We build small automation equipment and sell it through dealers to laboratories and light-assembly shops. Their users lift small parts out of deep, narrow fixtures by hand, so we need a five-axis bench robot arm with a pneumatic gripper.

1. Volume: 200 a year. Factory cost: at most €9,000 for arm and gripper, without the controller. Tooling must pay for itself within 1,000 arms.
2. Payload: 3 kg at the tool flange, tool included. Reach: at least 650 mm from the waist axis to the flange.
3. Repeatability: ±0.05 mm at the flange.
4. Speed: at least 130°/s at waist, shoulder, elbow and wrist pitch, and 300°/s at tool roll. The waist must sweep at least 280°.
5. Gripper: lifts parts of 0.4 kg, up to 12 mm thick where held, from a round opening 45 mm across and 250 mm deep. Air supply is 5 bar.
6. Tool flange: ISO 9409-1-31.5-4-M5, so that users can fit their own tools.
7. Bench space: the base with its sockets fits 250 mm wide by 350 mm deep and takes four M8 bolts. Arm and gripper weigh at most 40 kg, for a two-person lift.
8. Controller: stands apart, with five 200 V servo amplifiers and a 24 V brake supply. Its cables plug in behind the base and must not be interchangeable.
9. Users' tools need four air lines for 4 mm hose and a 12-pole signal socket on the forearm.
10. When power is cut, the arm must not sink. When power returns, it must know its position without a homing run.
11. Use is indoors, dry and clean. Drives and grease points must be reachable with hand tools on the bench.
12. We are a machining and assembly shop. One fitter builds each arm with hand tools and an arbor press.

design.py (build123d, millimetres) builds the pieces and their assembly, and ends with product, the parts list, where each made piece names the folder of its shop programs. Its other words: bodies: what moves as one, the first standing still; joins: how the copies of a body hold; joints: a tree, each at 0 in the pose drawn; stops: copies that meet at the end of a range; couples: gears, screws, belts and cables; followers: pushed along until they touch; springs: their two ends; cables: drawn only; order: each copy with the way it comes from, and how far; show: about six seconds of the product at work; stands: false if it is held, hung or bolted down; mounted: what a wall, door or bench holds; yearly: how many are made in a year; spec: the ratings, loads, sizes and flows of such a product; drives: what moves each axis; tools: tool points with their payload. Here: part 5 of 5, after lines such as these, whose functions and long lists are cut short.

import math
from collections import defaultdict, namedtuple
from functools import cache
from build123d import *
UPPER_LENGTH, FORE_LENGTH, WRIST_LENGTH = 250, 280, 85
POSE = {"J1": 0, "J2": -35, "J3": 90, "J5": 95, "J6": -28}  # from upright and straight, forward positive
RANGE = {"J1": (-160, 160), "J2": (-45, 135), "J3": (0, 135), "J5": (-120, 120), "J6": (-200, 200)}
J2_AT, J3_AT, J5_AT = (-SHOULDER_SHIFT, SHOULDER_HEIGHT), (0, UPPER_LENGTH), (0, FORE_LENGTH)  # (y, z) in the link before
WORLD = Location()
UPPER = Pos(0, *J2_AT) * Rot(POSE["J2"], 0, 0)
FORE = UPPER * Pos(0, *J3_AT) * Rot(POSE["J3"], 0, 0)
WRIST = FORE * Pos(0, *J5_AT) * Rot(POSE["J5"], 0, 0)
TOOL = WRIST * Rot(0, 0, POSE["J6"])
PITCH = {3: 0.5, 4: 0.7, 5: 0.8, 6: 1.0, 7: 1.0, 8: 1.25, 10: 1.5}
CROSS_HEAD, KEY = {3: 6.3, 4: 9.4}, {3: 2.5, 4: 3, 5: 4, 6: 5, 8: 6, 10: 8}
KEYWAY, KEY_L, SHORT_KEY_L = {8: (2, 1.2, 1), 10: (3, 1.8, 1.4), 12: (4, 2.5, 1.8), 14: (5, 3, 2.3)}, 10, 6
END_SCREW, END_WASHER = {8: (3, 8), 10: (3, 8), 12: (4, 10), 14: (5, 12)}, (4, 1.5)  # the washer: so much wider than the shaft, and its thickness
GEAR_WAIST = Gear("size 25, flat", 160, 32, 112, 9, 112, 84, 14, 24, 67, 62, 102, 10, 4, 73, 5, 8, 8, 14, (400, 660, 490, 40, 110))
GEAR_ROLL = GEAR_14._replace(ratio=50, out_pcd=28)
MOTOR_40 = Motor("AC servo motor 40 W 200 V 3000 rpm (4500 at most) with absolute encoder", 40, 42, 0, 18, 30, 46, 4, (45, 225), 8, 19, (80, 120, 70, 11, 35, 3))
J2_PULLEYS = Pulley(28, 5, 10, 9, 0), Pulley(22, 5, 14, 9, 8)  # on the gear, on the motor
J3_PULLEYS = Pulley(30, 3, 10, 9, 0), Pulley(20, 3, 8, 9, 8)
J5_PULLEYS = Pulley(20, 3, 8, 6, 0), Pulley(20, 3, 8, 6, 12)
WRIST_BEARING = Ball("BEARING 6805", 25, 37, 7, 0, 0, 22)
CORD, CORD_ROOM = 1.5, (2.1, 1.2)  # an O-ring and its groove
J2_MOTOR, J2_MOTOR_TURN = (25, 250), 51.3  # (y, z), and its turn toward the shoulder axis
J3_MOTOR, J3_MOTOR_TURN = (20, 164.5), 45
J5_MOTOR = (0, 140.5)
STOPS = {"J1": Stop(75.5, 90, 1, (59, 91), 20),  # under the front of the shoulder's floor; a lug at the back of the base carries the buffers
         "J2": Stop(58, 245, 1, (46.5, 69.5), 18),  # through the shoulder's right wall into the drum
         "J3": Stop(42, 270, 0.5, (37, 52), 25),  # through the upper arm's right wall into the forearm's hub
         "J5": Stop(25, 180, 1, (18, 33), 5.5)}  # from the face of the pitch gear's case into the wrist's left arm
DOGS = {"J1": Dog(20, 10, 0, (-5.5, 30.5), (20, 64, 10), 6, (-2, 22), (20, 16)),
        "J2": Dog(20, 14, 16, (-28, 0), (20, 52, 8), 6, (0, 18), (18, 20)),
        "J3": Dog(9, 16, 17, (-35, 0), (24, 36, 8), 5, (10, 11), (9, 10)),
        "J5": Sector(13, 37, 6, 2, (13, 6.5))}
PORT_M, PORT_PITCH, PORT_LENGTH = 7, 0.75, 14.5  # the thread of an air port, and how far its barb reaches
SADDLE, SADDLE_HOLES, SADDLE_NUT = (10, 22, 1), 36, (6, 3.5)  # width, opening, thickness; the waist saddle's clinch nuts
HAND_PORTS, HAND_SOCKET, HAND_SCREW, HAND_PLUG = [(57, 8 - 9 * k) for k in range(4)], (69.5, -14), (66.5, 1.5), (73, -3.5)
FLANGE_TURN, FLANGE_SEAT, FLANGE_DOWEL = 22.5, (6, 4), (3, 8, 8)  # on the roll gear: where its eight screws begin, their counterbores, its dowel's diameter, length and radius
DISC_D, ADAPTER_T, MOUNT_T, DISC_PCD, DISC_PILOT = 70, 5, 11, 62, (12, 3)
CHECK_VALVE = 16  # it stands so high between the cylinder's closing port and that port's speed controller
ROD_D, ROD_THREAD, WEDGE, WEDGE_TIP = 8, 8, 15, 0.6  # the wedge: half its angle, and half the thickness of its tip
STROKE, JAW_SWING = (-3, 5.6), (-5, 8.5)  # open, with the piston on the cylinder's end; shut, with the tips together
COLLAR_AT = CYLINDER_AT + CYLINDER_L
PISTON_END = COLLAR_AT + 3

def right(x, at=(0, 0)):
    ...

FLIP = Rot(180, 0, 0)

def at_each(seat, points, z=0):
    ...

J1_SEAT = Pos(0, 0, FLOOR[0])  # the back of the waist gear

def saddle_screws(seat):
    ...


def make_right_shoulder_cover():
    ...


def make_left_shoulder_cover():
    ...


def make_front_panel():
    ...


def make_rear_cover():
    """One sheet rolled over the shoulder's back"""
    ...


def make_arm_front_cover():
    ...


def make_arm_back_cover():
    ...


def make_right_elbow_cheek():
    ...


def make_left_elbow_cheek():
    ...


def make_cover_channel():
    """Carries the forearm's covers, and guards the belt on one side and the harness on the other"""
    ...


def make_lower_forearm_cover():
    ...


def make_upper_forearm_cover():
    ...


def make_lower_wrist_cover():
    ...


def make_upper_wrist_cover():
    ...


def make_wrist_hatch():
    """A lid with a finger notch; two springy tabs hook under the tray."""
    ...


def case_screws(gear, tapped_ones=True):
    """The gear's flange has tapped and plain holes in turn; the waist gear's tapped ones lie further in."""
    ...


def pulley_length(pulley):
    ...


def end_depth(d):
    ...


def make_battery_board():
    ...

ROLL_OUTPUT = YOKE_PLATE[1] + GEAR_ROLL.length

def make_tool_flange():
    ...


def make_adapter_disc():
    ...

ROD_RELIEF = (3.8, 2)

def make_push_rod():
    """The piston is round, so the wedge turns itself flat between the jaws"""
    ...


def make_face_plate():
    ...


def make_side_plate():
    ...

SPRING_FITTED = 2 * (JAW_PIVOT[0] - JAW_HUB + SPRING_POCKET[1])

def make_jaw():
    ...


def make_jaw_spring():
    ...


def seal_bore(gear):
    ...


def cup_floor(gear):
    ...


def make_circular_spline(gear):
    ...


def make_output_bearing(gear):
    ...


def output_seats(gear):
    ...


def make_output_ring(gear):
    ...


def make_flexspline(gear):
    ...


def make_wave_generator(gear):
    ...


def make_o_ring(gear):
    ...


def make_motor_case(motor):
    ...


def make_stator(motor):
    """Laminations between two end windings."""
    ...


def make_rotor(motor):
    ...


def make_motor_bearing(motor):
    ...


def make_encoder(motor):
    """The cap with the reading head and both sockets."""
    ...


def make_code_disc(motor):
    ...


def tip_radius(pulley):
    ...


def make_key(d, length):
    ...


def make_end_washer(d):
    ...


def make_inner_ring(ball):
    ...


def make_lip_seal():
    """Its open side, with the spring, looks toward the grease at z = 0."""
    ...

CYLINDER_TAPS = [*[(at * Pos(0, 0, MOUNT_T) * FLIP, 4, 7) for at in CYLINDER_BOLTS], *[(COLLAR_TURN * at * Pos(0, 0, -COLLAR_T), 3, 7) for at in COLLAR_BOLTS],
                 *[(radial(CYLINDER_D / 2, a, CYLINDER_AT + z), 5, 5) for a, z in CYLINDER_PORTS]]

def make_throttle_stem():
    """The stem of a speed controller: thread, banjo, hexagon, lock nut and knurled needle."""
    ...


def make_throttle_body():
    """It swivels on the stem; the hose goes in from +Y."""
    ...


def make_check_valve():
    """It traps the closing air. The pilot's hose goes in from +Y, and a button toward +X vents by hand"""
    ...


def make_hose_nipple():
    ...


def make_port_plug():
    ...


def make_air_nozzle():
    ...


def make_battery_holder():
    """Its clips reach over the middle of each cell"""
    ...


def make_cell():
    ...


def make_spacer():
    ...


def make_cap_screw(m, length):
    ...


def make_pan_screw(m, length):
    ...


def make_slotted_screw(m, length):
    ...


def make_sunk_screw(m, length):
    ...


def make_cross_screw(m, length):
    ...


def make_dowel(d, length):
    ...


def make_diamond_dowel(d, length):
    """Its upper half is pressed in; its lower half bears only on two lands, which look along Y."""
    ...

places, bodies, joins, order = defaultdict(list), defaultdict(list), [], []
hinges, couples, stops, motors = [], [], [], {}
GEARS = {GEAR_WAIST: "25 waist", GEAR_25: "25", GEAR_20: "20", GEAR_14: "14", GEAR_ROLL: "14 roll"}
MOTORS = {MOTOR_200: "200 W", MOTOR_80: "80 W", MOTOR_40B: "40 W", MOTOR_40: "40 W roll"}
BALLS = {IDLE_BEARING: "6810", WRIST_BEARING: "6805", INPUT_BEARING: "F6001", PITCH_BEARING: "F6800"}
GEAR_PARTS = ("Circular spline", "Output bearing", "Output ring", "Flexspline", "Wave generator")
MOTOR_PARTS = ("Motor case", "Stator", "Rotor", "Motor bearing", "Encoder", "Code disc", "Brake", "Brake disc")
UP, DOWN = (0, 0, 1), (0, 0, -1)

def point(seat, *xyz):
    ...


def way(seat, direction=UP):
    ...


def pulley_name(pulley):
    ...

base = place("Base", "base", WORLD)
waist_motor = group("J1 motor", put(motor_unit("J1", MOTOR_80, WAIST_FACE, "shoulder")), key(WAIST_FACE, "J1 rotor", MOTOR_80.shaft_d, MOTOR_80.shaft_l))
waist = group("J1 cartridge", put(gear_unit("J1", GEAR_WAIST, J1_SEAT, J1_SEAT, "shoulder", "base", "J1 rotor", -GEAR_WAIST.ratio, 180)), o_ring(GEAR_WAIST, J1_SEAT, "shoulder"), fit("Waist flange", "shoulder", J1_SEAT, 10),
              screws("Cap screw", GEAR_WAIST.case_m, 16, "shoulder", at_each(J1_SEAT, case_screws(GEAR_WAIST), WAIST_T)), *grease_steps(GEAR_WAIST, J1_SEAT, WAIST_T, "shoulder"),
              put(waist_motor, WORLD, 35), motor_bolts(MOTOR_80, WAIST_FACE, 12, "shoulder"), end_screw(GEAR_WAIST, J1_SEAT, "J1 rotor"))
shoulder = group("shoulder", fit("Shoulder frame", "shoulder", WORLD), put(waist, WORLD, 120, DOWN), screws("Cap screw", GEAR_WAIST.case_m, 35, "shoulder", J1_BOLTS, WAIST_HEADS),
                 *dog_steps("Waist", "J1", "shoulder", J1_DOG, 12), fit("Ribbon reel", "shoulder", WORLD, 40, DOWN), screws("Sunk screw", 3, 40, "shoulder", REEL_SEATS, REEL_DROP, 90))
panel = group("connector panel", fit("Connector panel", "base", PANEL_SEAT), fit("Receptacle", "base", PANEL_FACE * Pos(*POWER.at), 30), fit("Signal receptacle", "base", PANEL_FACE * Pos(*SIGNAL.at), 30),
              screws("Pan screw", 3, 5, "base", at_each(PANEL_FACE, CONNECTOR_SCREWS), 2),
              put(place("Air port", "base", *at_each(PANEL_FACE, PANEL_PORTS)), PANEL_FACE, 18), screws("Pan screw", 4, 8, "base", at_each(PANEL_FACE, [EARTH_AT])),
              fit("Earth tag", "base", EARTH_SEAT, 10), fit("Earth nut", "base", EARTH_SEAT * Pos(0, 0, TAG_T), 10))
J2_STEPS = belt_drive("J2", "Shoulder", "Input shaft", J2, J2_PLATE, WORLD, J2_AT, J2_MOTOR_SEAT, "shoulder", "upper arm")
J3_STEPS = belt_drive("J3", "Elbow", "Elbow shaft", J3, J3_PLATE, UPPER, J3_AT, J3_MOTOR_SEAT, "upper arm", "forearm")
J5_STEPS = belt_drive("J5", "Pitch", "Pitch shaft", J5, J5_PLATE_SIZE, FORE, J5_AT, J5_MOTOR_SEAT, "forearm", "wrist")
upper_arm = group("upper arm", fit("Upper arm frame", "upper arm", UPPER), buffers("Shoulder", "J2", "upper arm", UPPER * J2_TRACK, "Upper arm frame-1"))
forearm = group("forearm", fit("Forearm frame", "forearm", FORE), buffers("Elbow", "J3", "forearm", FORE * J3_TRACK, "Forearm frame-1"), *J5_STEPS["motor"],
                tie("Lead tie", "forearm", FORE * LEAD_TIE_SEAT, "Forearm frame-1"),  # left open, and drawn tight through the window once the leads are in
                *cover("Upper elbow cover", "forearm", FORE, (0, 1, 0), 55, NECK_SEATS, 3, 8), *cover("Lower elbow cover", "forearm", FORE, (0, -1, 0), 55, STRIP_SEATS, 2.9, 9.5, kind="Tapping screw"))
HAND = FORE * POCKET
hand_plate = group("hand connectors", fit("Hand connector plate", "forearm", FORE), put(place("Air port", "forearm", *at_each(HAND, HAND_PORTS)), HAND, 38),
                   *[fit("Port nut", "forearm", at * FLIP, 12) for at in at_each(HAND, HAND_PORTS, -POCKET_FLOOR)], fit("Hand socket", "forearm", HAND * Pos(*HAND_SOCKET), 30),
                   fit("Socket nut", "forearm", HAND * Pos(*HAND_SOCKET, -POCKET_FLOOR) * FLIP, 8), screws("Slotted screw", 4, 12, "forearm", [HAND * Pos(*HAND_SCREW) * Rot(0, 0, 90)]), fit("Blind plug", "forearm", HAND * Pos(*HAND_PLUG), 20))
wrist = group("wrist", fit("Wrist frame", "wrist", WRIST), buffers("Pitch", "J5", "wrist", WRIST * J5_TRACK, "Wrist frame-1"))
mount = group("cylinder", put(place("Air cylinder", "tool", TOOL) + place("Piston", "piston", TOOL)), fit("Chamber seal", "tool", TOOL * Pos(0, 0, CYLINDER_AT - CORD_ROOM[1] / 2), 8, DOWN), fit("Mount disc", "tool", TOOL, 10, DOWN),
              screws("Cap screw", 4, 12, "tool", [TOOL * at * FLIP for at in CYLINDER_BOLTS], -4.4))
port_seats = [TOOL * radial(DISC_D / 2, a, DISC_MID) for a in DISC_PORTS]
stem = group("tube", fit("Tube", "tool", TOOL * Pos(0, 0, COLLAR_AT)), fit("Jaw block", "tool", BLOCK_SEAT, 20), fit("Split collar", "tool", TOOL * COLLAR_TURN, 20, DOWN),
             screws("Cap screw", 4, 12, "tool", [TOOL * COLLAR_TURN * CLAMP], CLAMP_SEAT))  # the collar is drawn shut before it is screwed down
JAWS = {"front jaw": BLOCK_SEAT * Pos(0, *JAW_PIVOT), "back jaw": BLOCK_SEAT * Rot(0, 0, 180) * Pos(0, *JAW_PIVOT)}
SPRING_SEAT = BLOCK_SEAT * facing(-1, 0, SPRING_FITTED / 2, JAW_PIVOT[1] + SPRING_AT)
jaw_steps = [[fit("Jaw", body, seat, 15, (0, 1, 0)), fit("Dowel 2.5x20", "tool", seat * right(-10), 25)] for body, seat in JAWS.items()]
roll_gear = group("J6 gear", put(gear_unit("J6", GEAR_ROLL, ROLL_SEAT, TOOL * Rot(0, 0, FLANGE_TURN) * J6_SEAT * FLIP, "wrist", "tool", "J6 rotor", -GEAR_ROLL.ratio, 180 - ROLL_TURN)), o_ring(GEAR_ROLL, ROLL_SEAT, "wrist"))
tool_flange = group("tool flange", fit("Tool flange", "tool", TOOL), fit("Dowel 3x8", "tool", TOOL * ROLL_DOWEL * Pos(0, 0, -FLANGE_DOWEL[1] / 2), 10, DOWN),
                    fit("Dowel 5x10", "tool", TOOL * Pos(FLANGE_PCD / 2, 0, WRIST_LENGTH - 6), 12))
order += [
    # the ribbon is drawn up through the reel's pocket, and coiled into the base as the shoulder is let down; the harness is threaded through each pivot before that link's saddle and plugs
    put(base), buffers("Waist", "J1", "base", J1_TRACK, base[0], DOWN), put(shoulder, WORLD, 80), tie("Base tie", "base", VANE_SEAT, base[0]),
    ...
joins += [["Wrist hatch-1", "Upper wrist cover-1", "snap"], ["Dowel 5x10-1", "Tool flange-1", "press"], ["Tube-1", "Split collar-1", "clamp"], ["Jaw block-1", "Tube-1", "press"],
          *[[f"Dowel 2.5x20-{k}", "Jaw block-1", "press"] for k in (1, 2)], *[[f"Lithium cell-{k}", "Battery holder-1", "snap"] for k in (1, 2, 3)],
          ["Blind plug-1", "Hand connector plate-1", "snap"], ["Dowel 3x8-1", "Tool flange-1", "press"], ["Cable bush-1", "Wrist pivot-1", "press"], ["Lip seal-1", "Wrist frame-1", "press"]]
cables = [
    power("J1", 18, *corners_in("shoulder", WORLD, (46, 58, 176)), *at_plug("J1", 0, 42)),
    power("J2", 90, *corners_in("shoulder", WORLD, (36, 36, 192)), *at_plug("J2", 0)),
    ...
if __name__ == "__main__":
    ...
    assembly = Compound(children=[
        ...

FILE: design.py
        places["Inner ring 6805"][0] * make_inner_ring(WRIST_BEARING),  # Inner ring 6805-1
        *[at * make_cover_channel() for at in places["Cover channel"]],  # Cover channel
        places["Motor case 40 W roll"][0] * make_motor_case(MOTOR_40),  # Motor case 40 W roll-1
        places["Stator 40 W roll"][0] * make_stator(MOTOR_40),  # Stator 40 W roll-1
        places["Rotor 40 W roll"][0] * make_rotor(MOTOR_40),  # Rotor 40 W roll-1
        *[at * make_motor_bearing(MOTOR_40) for at in places["Motor bearing 40 W roll"]],  # Motor bearing 40 W roll
        places["Encoder 40 W roll"][0] * make_encoder(MOTOR_40),  # Encoder 40 W roll-1
        places["Code disc 40 W roll"][0] * make_code_disc(MOTOR_40),  # Code disc 40 W roll-1
        places["Circular spline 14 roll"][0] * make_circular_spline(GEAR_ROLL),  # Circular spline 14 roll-1
        places["Output bearing 14 roll"][0] * make_output_bearing(GEAR_ROLL),  # Output bearing 14 roll-1
        places["Output ring 14 roll"][0] * make_output_ring(GEAR_ROLL),  # Output ring 14 roll-1
        places["Flexspline 14 roll"][0] * make_flexspline(GEAR_ROLL),  # Flexspline 14 roll-1
        places["Wave generator 14 roll"][0] * make_wave_generator(GEAR_ROLL),  # Wave generator 14 roll-1
        places["O-ring 14 roll"][0] * make_o_ring(GEAR_ROLL),  # O-ring 14 roll-1
        places["Lip seal"][0] * make_lip_seal(),  # Lip seal-1
        places["Tool flange"][0] * make_tool_flange(),  # Tool flange-1
        *[at * make_spacer() for at in places["Spacer"]],  # Spacer
        places["Battery board"][0] * make_battery_board(),  # Battery board-1
        places["Battery holder"][0] * make_battery_holder(),  # Battery holder-1
        *[at * make_cell() for at in places["Lithium cell"]],  # Lithium cell
        places["Upper wrist cover"][0] * make_upper_wrist_cover(),  # Upper wrist cover-1
        places["Wrist hatch"][0] * make_wrist_hatch(),  # Wrist hatch-1
        places["Lower wrist cover"][0] * make_lower_wrist_cover(),  # Lower wrist cover-1
        places["Upper forearm cover"][0] * make_upper_forearm_cover(),  # Upper forearm cover-1
        places["Lower forearm cover"][0] * make_lower_forearm_cover(),  # Lower forearm cover-1
        places["Right elbow cheek"][0] * make_right_elbow_cheek(),  # Right elbow cheek-1
        places["Left elbow cheek"][0] * make_left_elbow_cheek(),  # Left elbow cheek-1
        places["Arm front cover"][0] * make_arm_front_cover(),  # Arm front cover-1
        places["Arm back cover"][0] * make_arm_back_cover(),  # Arm back cover-1
        places["Front panel"][0] * make_front_panel(),  # Front panel-1
        places["Rear cover"][0] * make_rear_cover(),  # Rear cover-1
        places["Right shoulder cover"][0] * make_right_shoulder_cover(),  # Right shoulder cover-1
        places["Left shoulder cover"][0] * make_left_shoulder_cover(),  # Left shoulder cover-1
        places["Adapter disc"][0] * make_adapter_disc(),  # Adapter disc-1
        places["Hose nipple"][0] * make_hose_nipple(),  # Hose nipple-1
        *[at * make_port_plug() for at in places["Port plug"]],  # Port plug
        places["Air nozzle"][0] * make_air_nozzle(),  # Air nozzle-1
        places["Check valve"][0] * make_check_valve(),  # Check valve-1
        *[at * make_throttle_stem() for at in places["Throttle stem"]],  # Throttle stem
        *[at * make_throttle_body() for at in places["Throttle body"]],  # Throttle body
        places["Push rod"][0] * make_push_rod(),  # Push rod-1
        *[at * make_jaw() for at in places["Jaw"]],  # Jaw
        places["Jaw spring"][0] * make_jaw_spring(),  # Jaw spring-1
        *[at * make_face_plate() for at in places["Face plate"]],  # Face plate
        *[at * make_side_plate() for at in places["Side plate"]],  # Side plate
        *[at * make_key(8, KEY_L) for at in places["Key 2x2x10"]],  # Key 2x2x10
        places["Key 2x2x6"][0] * make_key(8, SHORT_KEY_L),  # Key 2x2x6-1
        *[at * make_key(10, KEY_L) for at in places["Key 3x3x10"]],  # Key 3x3x10
        places["Key 4x4x10"][0] * make_key(12, KEY_L),  # Key 4x4x10-1
        *[at * make_key(14, KEY_L) for at in places["Key 5x5x10"]],  # Key 5x5x10
        *[at * make_end_washer(8) for at in places["End washer 8"]],  # End washer 8
        *[at * make_end_washer(10) for at in places["End washer 10"]],  # End washer 10
        places["End washer 14"][0] * make_end_washer(14),  # End washer 14-1
        places["Dowel 5x10"][0] * make_dowel(5, 10),  # Dowel 5x10-1
        places["Dowel 3x8"][0] * make_diamond_dowel(*FLANGE_DOWEL[:2]),  # Dowel 3x8-1
        *[at * make_dowel(2.5, 20) for at in places["Dowel 2.5x20"]],  # Dowel 2.5x20
        *[at * make_cap_screw(3, 10) for at in places["Cap screw M3x10"]],  # Cap screw M3x10
        *[at * make_cap_screw(3, 12) for at in places["Cap screw M3x12"]],  # Cap screw M3x12
        *[at * make_cap_screw(3, 16) for at in places["Cap screw M3x16"]],  # Cap screw M3x16
        *[at * make_cap_screw(3, 30) for at in places["Cap screw M3x30"]],  # Cap screw M3x30
        *[at * make_cap_screw(3, 6) for at in places["Cap screw M3x6"]],  # Cap screw M3x6
        *[at * make_cap_screw(3, 8) for at in places["Cap screw M3x8"]],  # Cap screw M3x8
        *[at * make_cap_screw(4, 10) for at in places["Cap screw M4x10"]],  # Cap screw M4x10
        *[at * make_cap_screw(4, 12) for at in places["Cap screw M4x12"]],  # Cap screw M4x12
        *[at * make_cap_screw(4, 16) for at in places["Cap screw M4x16"]],  # Cap screw M4x16
        *[at * make_cap_screw(4, 35) for at in places["Cap screw M4x35"]],  # Cap screw M4x35
        *[at * make_cap_screw(5, 12) for at in places["Cap screw M5x12"]],  # Cap screw M5x12
        *[at * make_cap_screw(5, 16) for at in places["Cap screw M5x16"]],  # Cap screw M5x16
        *[at * make_cap_screw(5, 20) for at in places["Cap screw M5x20"]],  # Cap screw M5x20
        *[at * make_cap_screw(6, 12) for at in places["Cap screw M6x12"]],  # Cap screw M6x12
        *[at * make_cap_screw(6, 16) for at in places["Cap screw M6x16"]],  # Cap screw M6x16
        *[at * make_cap_screw(8, 20) for at in places["Cap screw M8x20"]],  # Cap screw M8x20
        *[at * make_cross_screw(3, 8) for at in places["Cross screw M3x8"]],  # Cross screw M3x8
        *[at * make_cross_screw(4, 8) for at in places["Cross screw M4x8"]],  # Cross screw M4x8
        *[at * make_pan_screw(3, 12) for at in places["Pan screw M3x12"]],  # Pan screw M3x12
        *[at * make_pan_screw(3, 5) for at in places["Pan screw M3x5"]],  # Pan screw M3x5
        *[at * make_pan_screw(3, 6) for at in places["Pan screw M3x6"]],  # Pan screw M3x6
        *[at * make_pan_screw(3, 8) for at in places["Pan screw M3x8"]],  # Pan screw M3x8
        *[at * make_pan_screw(4, 10) for at in places["Pan screw M4x10"]],  # Pan screw M4x10
        *[at * make_pan_screw(4, 8) for at in places["Pan screw M4x8"]],  # Pan screw M4x8
        places["Slotted screw M4x12"][0] * make_slotted_screw(4, 12),  # Slotted screw M4x12-1
        *[at * make_sunk_screw(3, 12) for at in places["Sunk screw M3x12"]],  # Sunk screw M3x12
        *[at * make_sunk_screw(3, 40) for at in places["Sunk screw M3x40"]],  # Sunk screw M3x40
        *[at * make_sunk_screw(3, 8) for at in places["Sunk screw M3x8"]],  # Sunk screw M3x8
        *[at * make_sunk_screw(5, 12) for at in places["Sunk screw M5x12"]],  # Sunk screw M5x12
        *[at * make_pan_screw(2.9, 9.5) for at in places["Tapping screw 2.9x9.5"]],  # Tapping screw 2.9x9.5
        *[at * make_pan_screw(3.5, 16) for at in places["Tapping screw 3.5x16"]],  # Tapping screw 3.5x16
    ])


# ================================================================ product
def made(material, finish, *names):
    return {name: {"folder": name.lower().replace(" ", "_"), "material": material, "finish": finish} for name in names}


def thread(seat, d, length, male=False, pitch=0, start=0):
    return {"male": male, "d": d, "pitch": pitch or PITCH[d], "from": point(seat, 0, 0, -start), "to": point(seat, 0, 0, -length)}


def bought(name, material, finish, grams, *threads):
    return {"bought": name, "material": material, "finish": finish, "grams": grams, **({"threads": list(threads)} if threads else {})}


def gear_pieces(gear):
    threads = {"Circular spline": [thread(at, gear.case_m, gear.flange_t) for at in at_each(WORLD, case_screws(gear))], "Output ring": [thread(at, gear.out_m, gear.out_depth) for at in output_seats(gear)]}
    name = f"strain wave reducer {gear.name}, {gear.ratio}:1, with crossed roller output bearing"
    return {f"{part} {GEARS[gear]}": bought(name, "steel", "steel", grams, *threads.get(part, [])) for part, grams in zip(GEAR_PARTS, gear.grams)}


def motor_pieces(motor):
    looks = [("aluminium", "black paint"), ("steel", "copper"), ("steel", "steel"), ("steel", "steel"), ("aluminium", "black paint"), ("aluminium", "aluminium"), ("steel", "black paint"), ("steel", "blackened steel")]
    threads = {"Rotor": [thread(Pos(0, 0, motor.shaft_l), END_SCREW[motor.shaft_d][0], end_depth(motor.shaft_d))]}
    return {f"{part} {MOTORS[motor]}": bought(motor.name, *look, grams, *threads.get(part, [])) for part, look, grams in zip(MOTOR_PARTS, looks, motor.grams)}


def belt_piece(pulleys, distance):
    pitch = pulleys[0].pitch
    length = pitch * round(2 * distance / pitch + sum(p.teeth for p in pulleys) / 2)
    return bought(f"timing belt HTD {length}-{pitch}M-{pulleys[0].belt}", "rubber", "black rubber", round(length * pulleys[0].belt * 0.002))


def buffer_piece(axis):
    sizes = (*DOGS[axis].buffer, STOPS[axis].depth)
    return bought(f"urethane buffer block {'x'.join(map(str, sizes))}, 95 Shore A", "TPU", "black rubber", round(math.prod(sizes) * 0.00113, 1))


def screw_piece(name):
    """Cap screws are of class 12.9. Threads in metal, the push rod's too, are set with thread locker, which also seals them.

    Screws that pass through plastic get a cyanoacrylate grade, since the anaerobic one cracks ABS; the earth screw stays bare.
    """
    kind, size = name.rsplit(" ", 1)
    standard = {"Cap screw": "ISO4762", "Pan screw": "ISO7045", "Sunk screw": "ISO10642", "Tapping screw": "TAPPING", "Dowel": "ISO2338"}
    if kind in standard:
        return {"bought": f"{standard[kind]} {size}", "finish": "zinc steel" if kind == "Cap screw" else "stainless steel"}
    m, length = map(int, size[1:].split("x"))
    if kind == "Slotted screw":
        return bought(f"slotted thread-forming screw for plastics {size}", "steel", "stainless steel", 1.4, thread(WORLD, m, length, True, -PITCH[m]))
    return bought(f"countersunk screw with cross recess ISO 7046 {size}", "steel", "stainless steel", m * m / 18, thread(WORLD, m, length, True, start=(CROSS_HEAD[m] - m) / 2))


BEIGE, NICKEL = "#d9b66f plastic", ("brass", "nickel")
pieces = {
    **made("cast iron", "#8b8c99 paint", "Base"),
    **made("aluminium A356", "#b9bcc0 paint", "Upper arm frame"),
    **made("aluminium A356", "aluminium", "Shoulder frame", "Forearm frame"),
    **made("ABS", BEIGE, "Left shoulder cover", "Right shoulder cover", "Front panel", "Arm front cover", "Arm back cover", "Left elbow cheek", "Right elbow cheek", "Lower elbow cover", "Upper elbow cover",
           "Lower forearm cover", "Upper forearm cover", "Lower wrist cover", "Upper wrist cover", "Wrist hatch", "Elbow shield"),
    **made("steel DC01", "#d9b66f paint", "Rear cover"),
    **made("steel DC01", "zinc steel", "Connector panel", "Cover channel"),
    **made("mild steel S235", "zinc steel", "Shoulder motor plate", "Elbow motor plate", "Pitch motor plate"),
    **made("PA12", "#b4b4b8 plastic", "Hand connector plate"),
    **made("steel C45", "steel", "Waist flange", "Shoulder flange", "Elbow flange", "Pitch flange", "Input shaft", "Elbow shaft", "Pitch shaft"),
    **made("steel C45", "blackened steel", "Idle pivot", "Wrist pivot", "Jaw", "Push rod"),
    **made("aluminium 6061-T6", "aluminium", "Wrist frame", "Adapter disc", "Mount disc", "Split collar"),
    **made("stainless steel 303", "stainless steel", "Tool flange", "Jaw block"),
    **made("stainless steel 304", "stainless steel", "Face plate", "Side plate"),
    **made("stainless steel 304", "polished stainless steel", "Tube"),
    **made("spring steel", "steel", "Jaw spring"),
    **made("FR4", "green plastic", "Battery board"),
    **made("steel C45", "blackened steel", "Waist dog", "Shoulder dog", "Elbow dog"),
    **made("acetal (POM)", "white plastic", "Ribbon reel"),
    **made("steel C45", "blackened steel", "Pitch dog"),
    **{name: piece for gear in GEARS for name, piece in gear_pieces(gear).items()},
    **{name: piece for motor in MOTORS for name, piece in motor_pieces(motor).items()},
    **{f"O-ring {GEARS[gear]}": {"bought": f"ORING {seal_bore(gear)}x{CORD}", "material": "rubber NBR", "finish": "black rubber"} for gear in GEARS},
    **{f"{ring_name} {size}": bought(ball.name, "steel", "steel", round(ball.grams * share, 1)) for ball, size in BALLS.items() for ring_name, share in (("Outer ring", 0.72), ("Inner ring", 0.28))},
    **{pulley_name(p): bought(f"timing pulley HTD {p.teeth}-{p.pitch}M-{p.belt}, {'flanged' if p.hub else 'without flanges'}, bore {p.bore} H7 with keyway", "aluminium", "aluminium",
                              round((tip_radius(p) ** 2 - p.bore**2 / 4) * pulley_length(p) / 135)) for p in (*J2_PULLEYS, *J3_PULLEYS, *J5_PULLEYS)},
    **{name: bought(f"parallel key DIN 6885 A {name[4:]}", "steel", "steel", round(math.prod(map(int, name[4:].split("x"))) * 0.007, 1)) for name in places if name.startswith("Key ")},
    **{f"End washer {d}": bought(f"shaft end washer {d + END_WASHER[0]} x {END_WASHER[1]} for M{END_SCREW[d][0]}", "steel", "zinc steel", round(d * d / 60, 1)) for d in (8, 10, 14)},
    **{f"{name} buffer": buffer_piece(axis) for name, axis in (("Waist", "J1"), ("Shoulder", "J2"), ("Elbow", "J3"), ("Pitch", "J5"))},
    "Inner spacer 12": bought("ground bearing spacer 12x16x5", "steel", "steel", 3.4),
    "Inner spacer 10": bought("ground bearing spacer 10x12x2", "steel", "steel", 0.5),
    "Lip seal": bought("radial shaft seal DIN 3760 A 10x30x7", "rubber NBR", "black rubber", 6),
    "Cable bush": bought("flanged plastic bush 17x19x19", "PA6", "black plastic", 1.5),
    "Grease nipple": bought("grease nipple DIN 71412 A M5", "steel", "zinc steel", 2.5, thread(WORLD, 5, 4.5, True)),
    **{name: bought("cable tie 4.8 x 200", "PA6", "black plastic", 1) for name in ("Base tie", "Lead tie")},
    "Lead clip": bought("P-clip 6.4 for M3", "PA6", "black plastic", 0.4),
    "Shoulder belt": belt_piece(J2_PULLEYS, math.dist(J2_AT, J2_MOTOR)),
    "Elbow belt": belt_piece(J3_PULLEYS, math.dist(J3_AT, J3_MOTOR)),
    "Pitch belt": belt_piece(J5_PULLEYS, math.dist(J5_AT, J5_MOTOR)),
    "Motor plug": bought("keyed right-angle plug, 6 poles, 250 V 5 A", "PA6", "black plastic", 1),
    "Encoder plug": bought("round keyed right-angle signal plug, 6 poles, 30 V 1 A", "PA6", "dark grey plastic", 0.6),
    "Receptacle": bought("round flanged power receptacle, shell 28, 31 pins, keyed, 250 V 5 A, with cable clamp", "aluminium", "nickel", 42),
    "Signal receptacle": bought("round flanged signal receptacle, shell 20, 26 sockets, keyed, 30 V 2 A, with cable clamp", "aluminium", "nickel", 22),
    "Earth tag": bought("ring terminal M4, upright", "copper", "tin", 0.8),
    "Earth nut": {"bought": "ISO4032 M4", "finish": "zinc steel"},
    "Chamber seal": {"bought": f"ORING {DISC_PILOT[0]}x{CORD}", "material": "rubber NBR", "finish": "black rubber"},
    "Hand socket": bought("round 12-pin socket M10, 30 V 1 A", *NICKEL, 6, thread(WORLD, 10, 7, True, 0.75)),
    "Socket nut": bought("slotted ring nut M10x0.75", *NICKEL, 1, thread(FLIP, 10, 2.2, pitch=0.75)),
    "Port nut": bought("slotted ring nut M7x0.75", *NICKEL, 0.4, thread(FLIP, PORT_M, 2.2, pitch=PORT_PITCH)),
    "Air port": bought("push-in bulkhead fitting for 4 mm hose, M7x0.75, brass with a plastic release collar", "brass", "#77787c plastic", 3, thread(WORLD, PORT_M, PORT_LENGTH - 6, True, PORT_PITCH)),
    "Blind plug": bought("barbed blind plug for a 3 mm hole", "TPE", "black plastic", 0.1),
    "Battery holder": bought("holder for three 14505 cells, with clips and a lead from each", "PP", "black plastic", 16),
    "Lithium cell": bought("lithium thionyl chloride cell ER14505, 3.6 V", "steel", "purple plastic", 18),
    "Spacer": bought("spacer sleeve 3.2x6x6", "PA6", "white plastic", 0.14),
    "Cable saddle": bought("two-hole cable saddle 22", "steel", "zinc steel", 6),
    "Waist saddle": bought("two-hole cable saddle 22 with M3 clinch nuts", "steel", "zinc steel", 7, *[thread(at, 3, SADDLE_NUT[1]) for at in saddle_screws(FLIP)]),
    "Air cylinder": bought("double-acting short-stroke air cylinder, bore 25, 7 bar", "aluminium", "aluminium", 100, *[thread(at, m, depth) for at, m, depth in CYLINDER_TAPS]),
    "Piston": bought("double-acting short-stroke air cylinder, bore 25, 7 bar", "steel", "steel", 33, thread(Pos(0, 0, PISTON_END), 5, ROD_THREAD + 2)),
    "Throttle stem": bought("speed controller M5 for 4 mm hose", "brass", "#6d675a paint", 8, thread(WORLD, 5, 3.8, True)),
    "Throttle body": bought("speed controller M5 for 4 mm hose", "PA6", "black plastic", 2),
    "Hose nipple": bought("hose nipple M5", *NICKEL, 3, thread(WORLD, 5, 4, True)),
    "Check valve": bought("pilot-operated check valve M5 with push-button vent, pilot for 4 mm hose", *NICKEL, 14, thread(WORLD, 5, 3.8, True), thread(Pos(0, 0, CHECK_VALVE), 5, 5)),
    "Air nozzle": bought("blowing nozzle M5", *NICKEL, 3, thread(WORLD, 5, 4, True)),
    "Port plug": bought("hexagon plug M5", *NICKEL, 2, thread(WORLD, 5, 4, True)),
    **{name: screw_piece(name) for name in places if " screw " in name or name.startswith("Dowel")},
    "Dowel 3x8": bought("diamond locating pin, hardened, shank 3 m6 x 4, relieved head 3 g6 x 4", "steel", "steel", 0.4)}
pieces["Push rod"]["threads"] = [thread(WORLD, 5, ROD_THREAD, True, start=ROD_RELIEF[1])]

# axis: the links that it joins, where it lies, rated and peak torque in N m, degrees a second
# Each rating is under two thirds of the motor's rated torque times its ratio: 160 at J1, 153 at J2, 150 at J3, 100 at J5 and 50 at J6
AXES = {"J1": ("base", "shoulder", J1_SEAT * Pos(0, 0, cup_floor(GEAR_WAIST) - 6), 24, 72, 150),
        "J2": ("shoulder", "upper arm", UPPER * right(0), 61, 167, 150),
        "J3": ("upper arm", "forearm", FORE * right(0), 25, 76, 180),
        "J5": ("forearm", "wrist", WRIST * right(0), 5.4, 19, 180),
        "J6": ("wrist", "tool", TOOL * Pos(0, 0, ROLL_OUTPUT - 6), 3.7, 12, 330)}

product = {
    "name": "Five-axis robot arm with pneumatic gripper",
    "yearly": 200,
    "pieces": pieces,
    "bodies": {"base": bodies["base"], **bodies},
    "joins": joins,

    "joints": [*[{"name": name, "type": "hinge", "on": on, "moves": moves, "at": point(seat, 0, 0, 0), "axis": way(seat), "range": [end - POSE[name] for end in RANGE[name]]} for name, (on, moves, seat, *_) in AXES.items()],
               *hinges,
               {"name": "grip", "type": "slide", "on": "tool", "moves": "piston", "at": point(TOOL, 0, 0, COLLAR_AT - 4), "axis": way(TOOL), "range": list(STROKE)},
               *[{"name": body, "type": "hinge", "on": "tool", "moves": body, "at": point(seat, 0, 0, 0), "axis": way(seat, (1, 0, 0)), "range": list(JAW_SWING)} for body, seat in JAWS.items()]],
    "followers": [{"joint": body, "between": [f"Jaw-{k + 1}", "Push rod-1"], "toward": -1} for k, body in enumerate(JAWS)],
    "springs": [{"copy": "Jaw spring-1", "from": ["front jaw", point(SPRING_SEAT, 0, 0, 0)], "to": ["back jaw", point(SPRING_SEAT, 0, 0, SPRING_FITTED)]}],
    "stops": [*stops, {"joint": "grip", "at": STROKE[0], "between": ["Piston-1", "Air cylinder-1"]}, {"joint": "grip", "at": STROKE[1], "between": ["Jaw-1", "Jaw-2"]}],
    "couples": couples,
    "drives": [*[{"joint": name, "by": [motors[name][3][part][0] for part in ("Stator", "Rotor")], "rated": rated, "peak": peak, "speed": speed, "brake": bool(motors[name][0].brake)} for name, (*_, rated, peak, speed) in AXES.items()],
               {"joint": "grip", "by": ["Air cylinder-1", "Piston-1"], "rated": 200, "peak": 245, "speed": 20}],
    "tools": [{"on": "Tool flange-1", "at": point(TOOL, 0, 0, WRIST_LENGTH), "payload_kg": 3}],
    "cables": cables,
    "order": order,
    "show": [{"move": {"J1": 40, "J2": 55, "J3": -10, "J5": -15, "J6": 28, "grip": STROKE[0]}, "seconds": 1.4},
             {"move": {"J2": 68, "J3": -16, "J5": -22}, "seconds": 0.6},
             {"move": {"grip": STROKE[1]}, "seconds": 0.5},
             {"move": {"J2": 35, "J3": -40, "J5": -30}, "seconds": 0.8},
             {"move": {"J1": -70, "J2": 50, "J3": -20, "J5": -85, "J6": 208}, "seconds": 1.4},
             {"move": {"grip": STROKE[0]}, "seconds": 0.5},
             {"move": {"J1": 0, "J2": 0, "J3": 0, "J5": 0, "J6": 0, "grip": 0}, "seconds": 1.4}],
    "spec": {"grams": 34100,  # the arm's 33 kg and the gripper's 1.1
             "mates": [["Tool flange-1", "PCD 31.5"]],
             "loads": [{"on": "Hand socket-1", "newtons": 60, "way": way(HAND, DOWN), "at": point(HAND, *HAND_SOCKET, 8)},  # plugging in
                       *[{"joint": name, "newton_metres": peak} for name, (*_, peak, _) in AXES.items()]],
             "flows": [{"of": "air", "bar": 5, "in": point(port_seats[0], 0, 0, 18), "out": point(port_seats[2], 0, 0, 5), "bore": 1.5}]},
    "stands": False,
    "mounted": ["Base-1"],
}
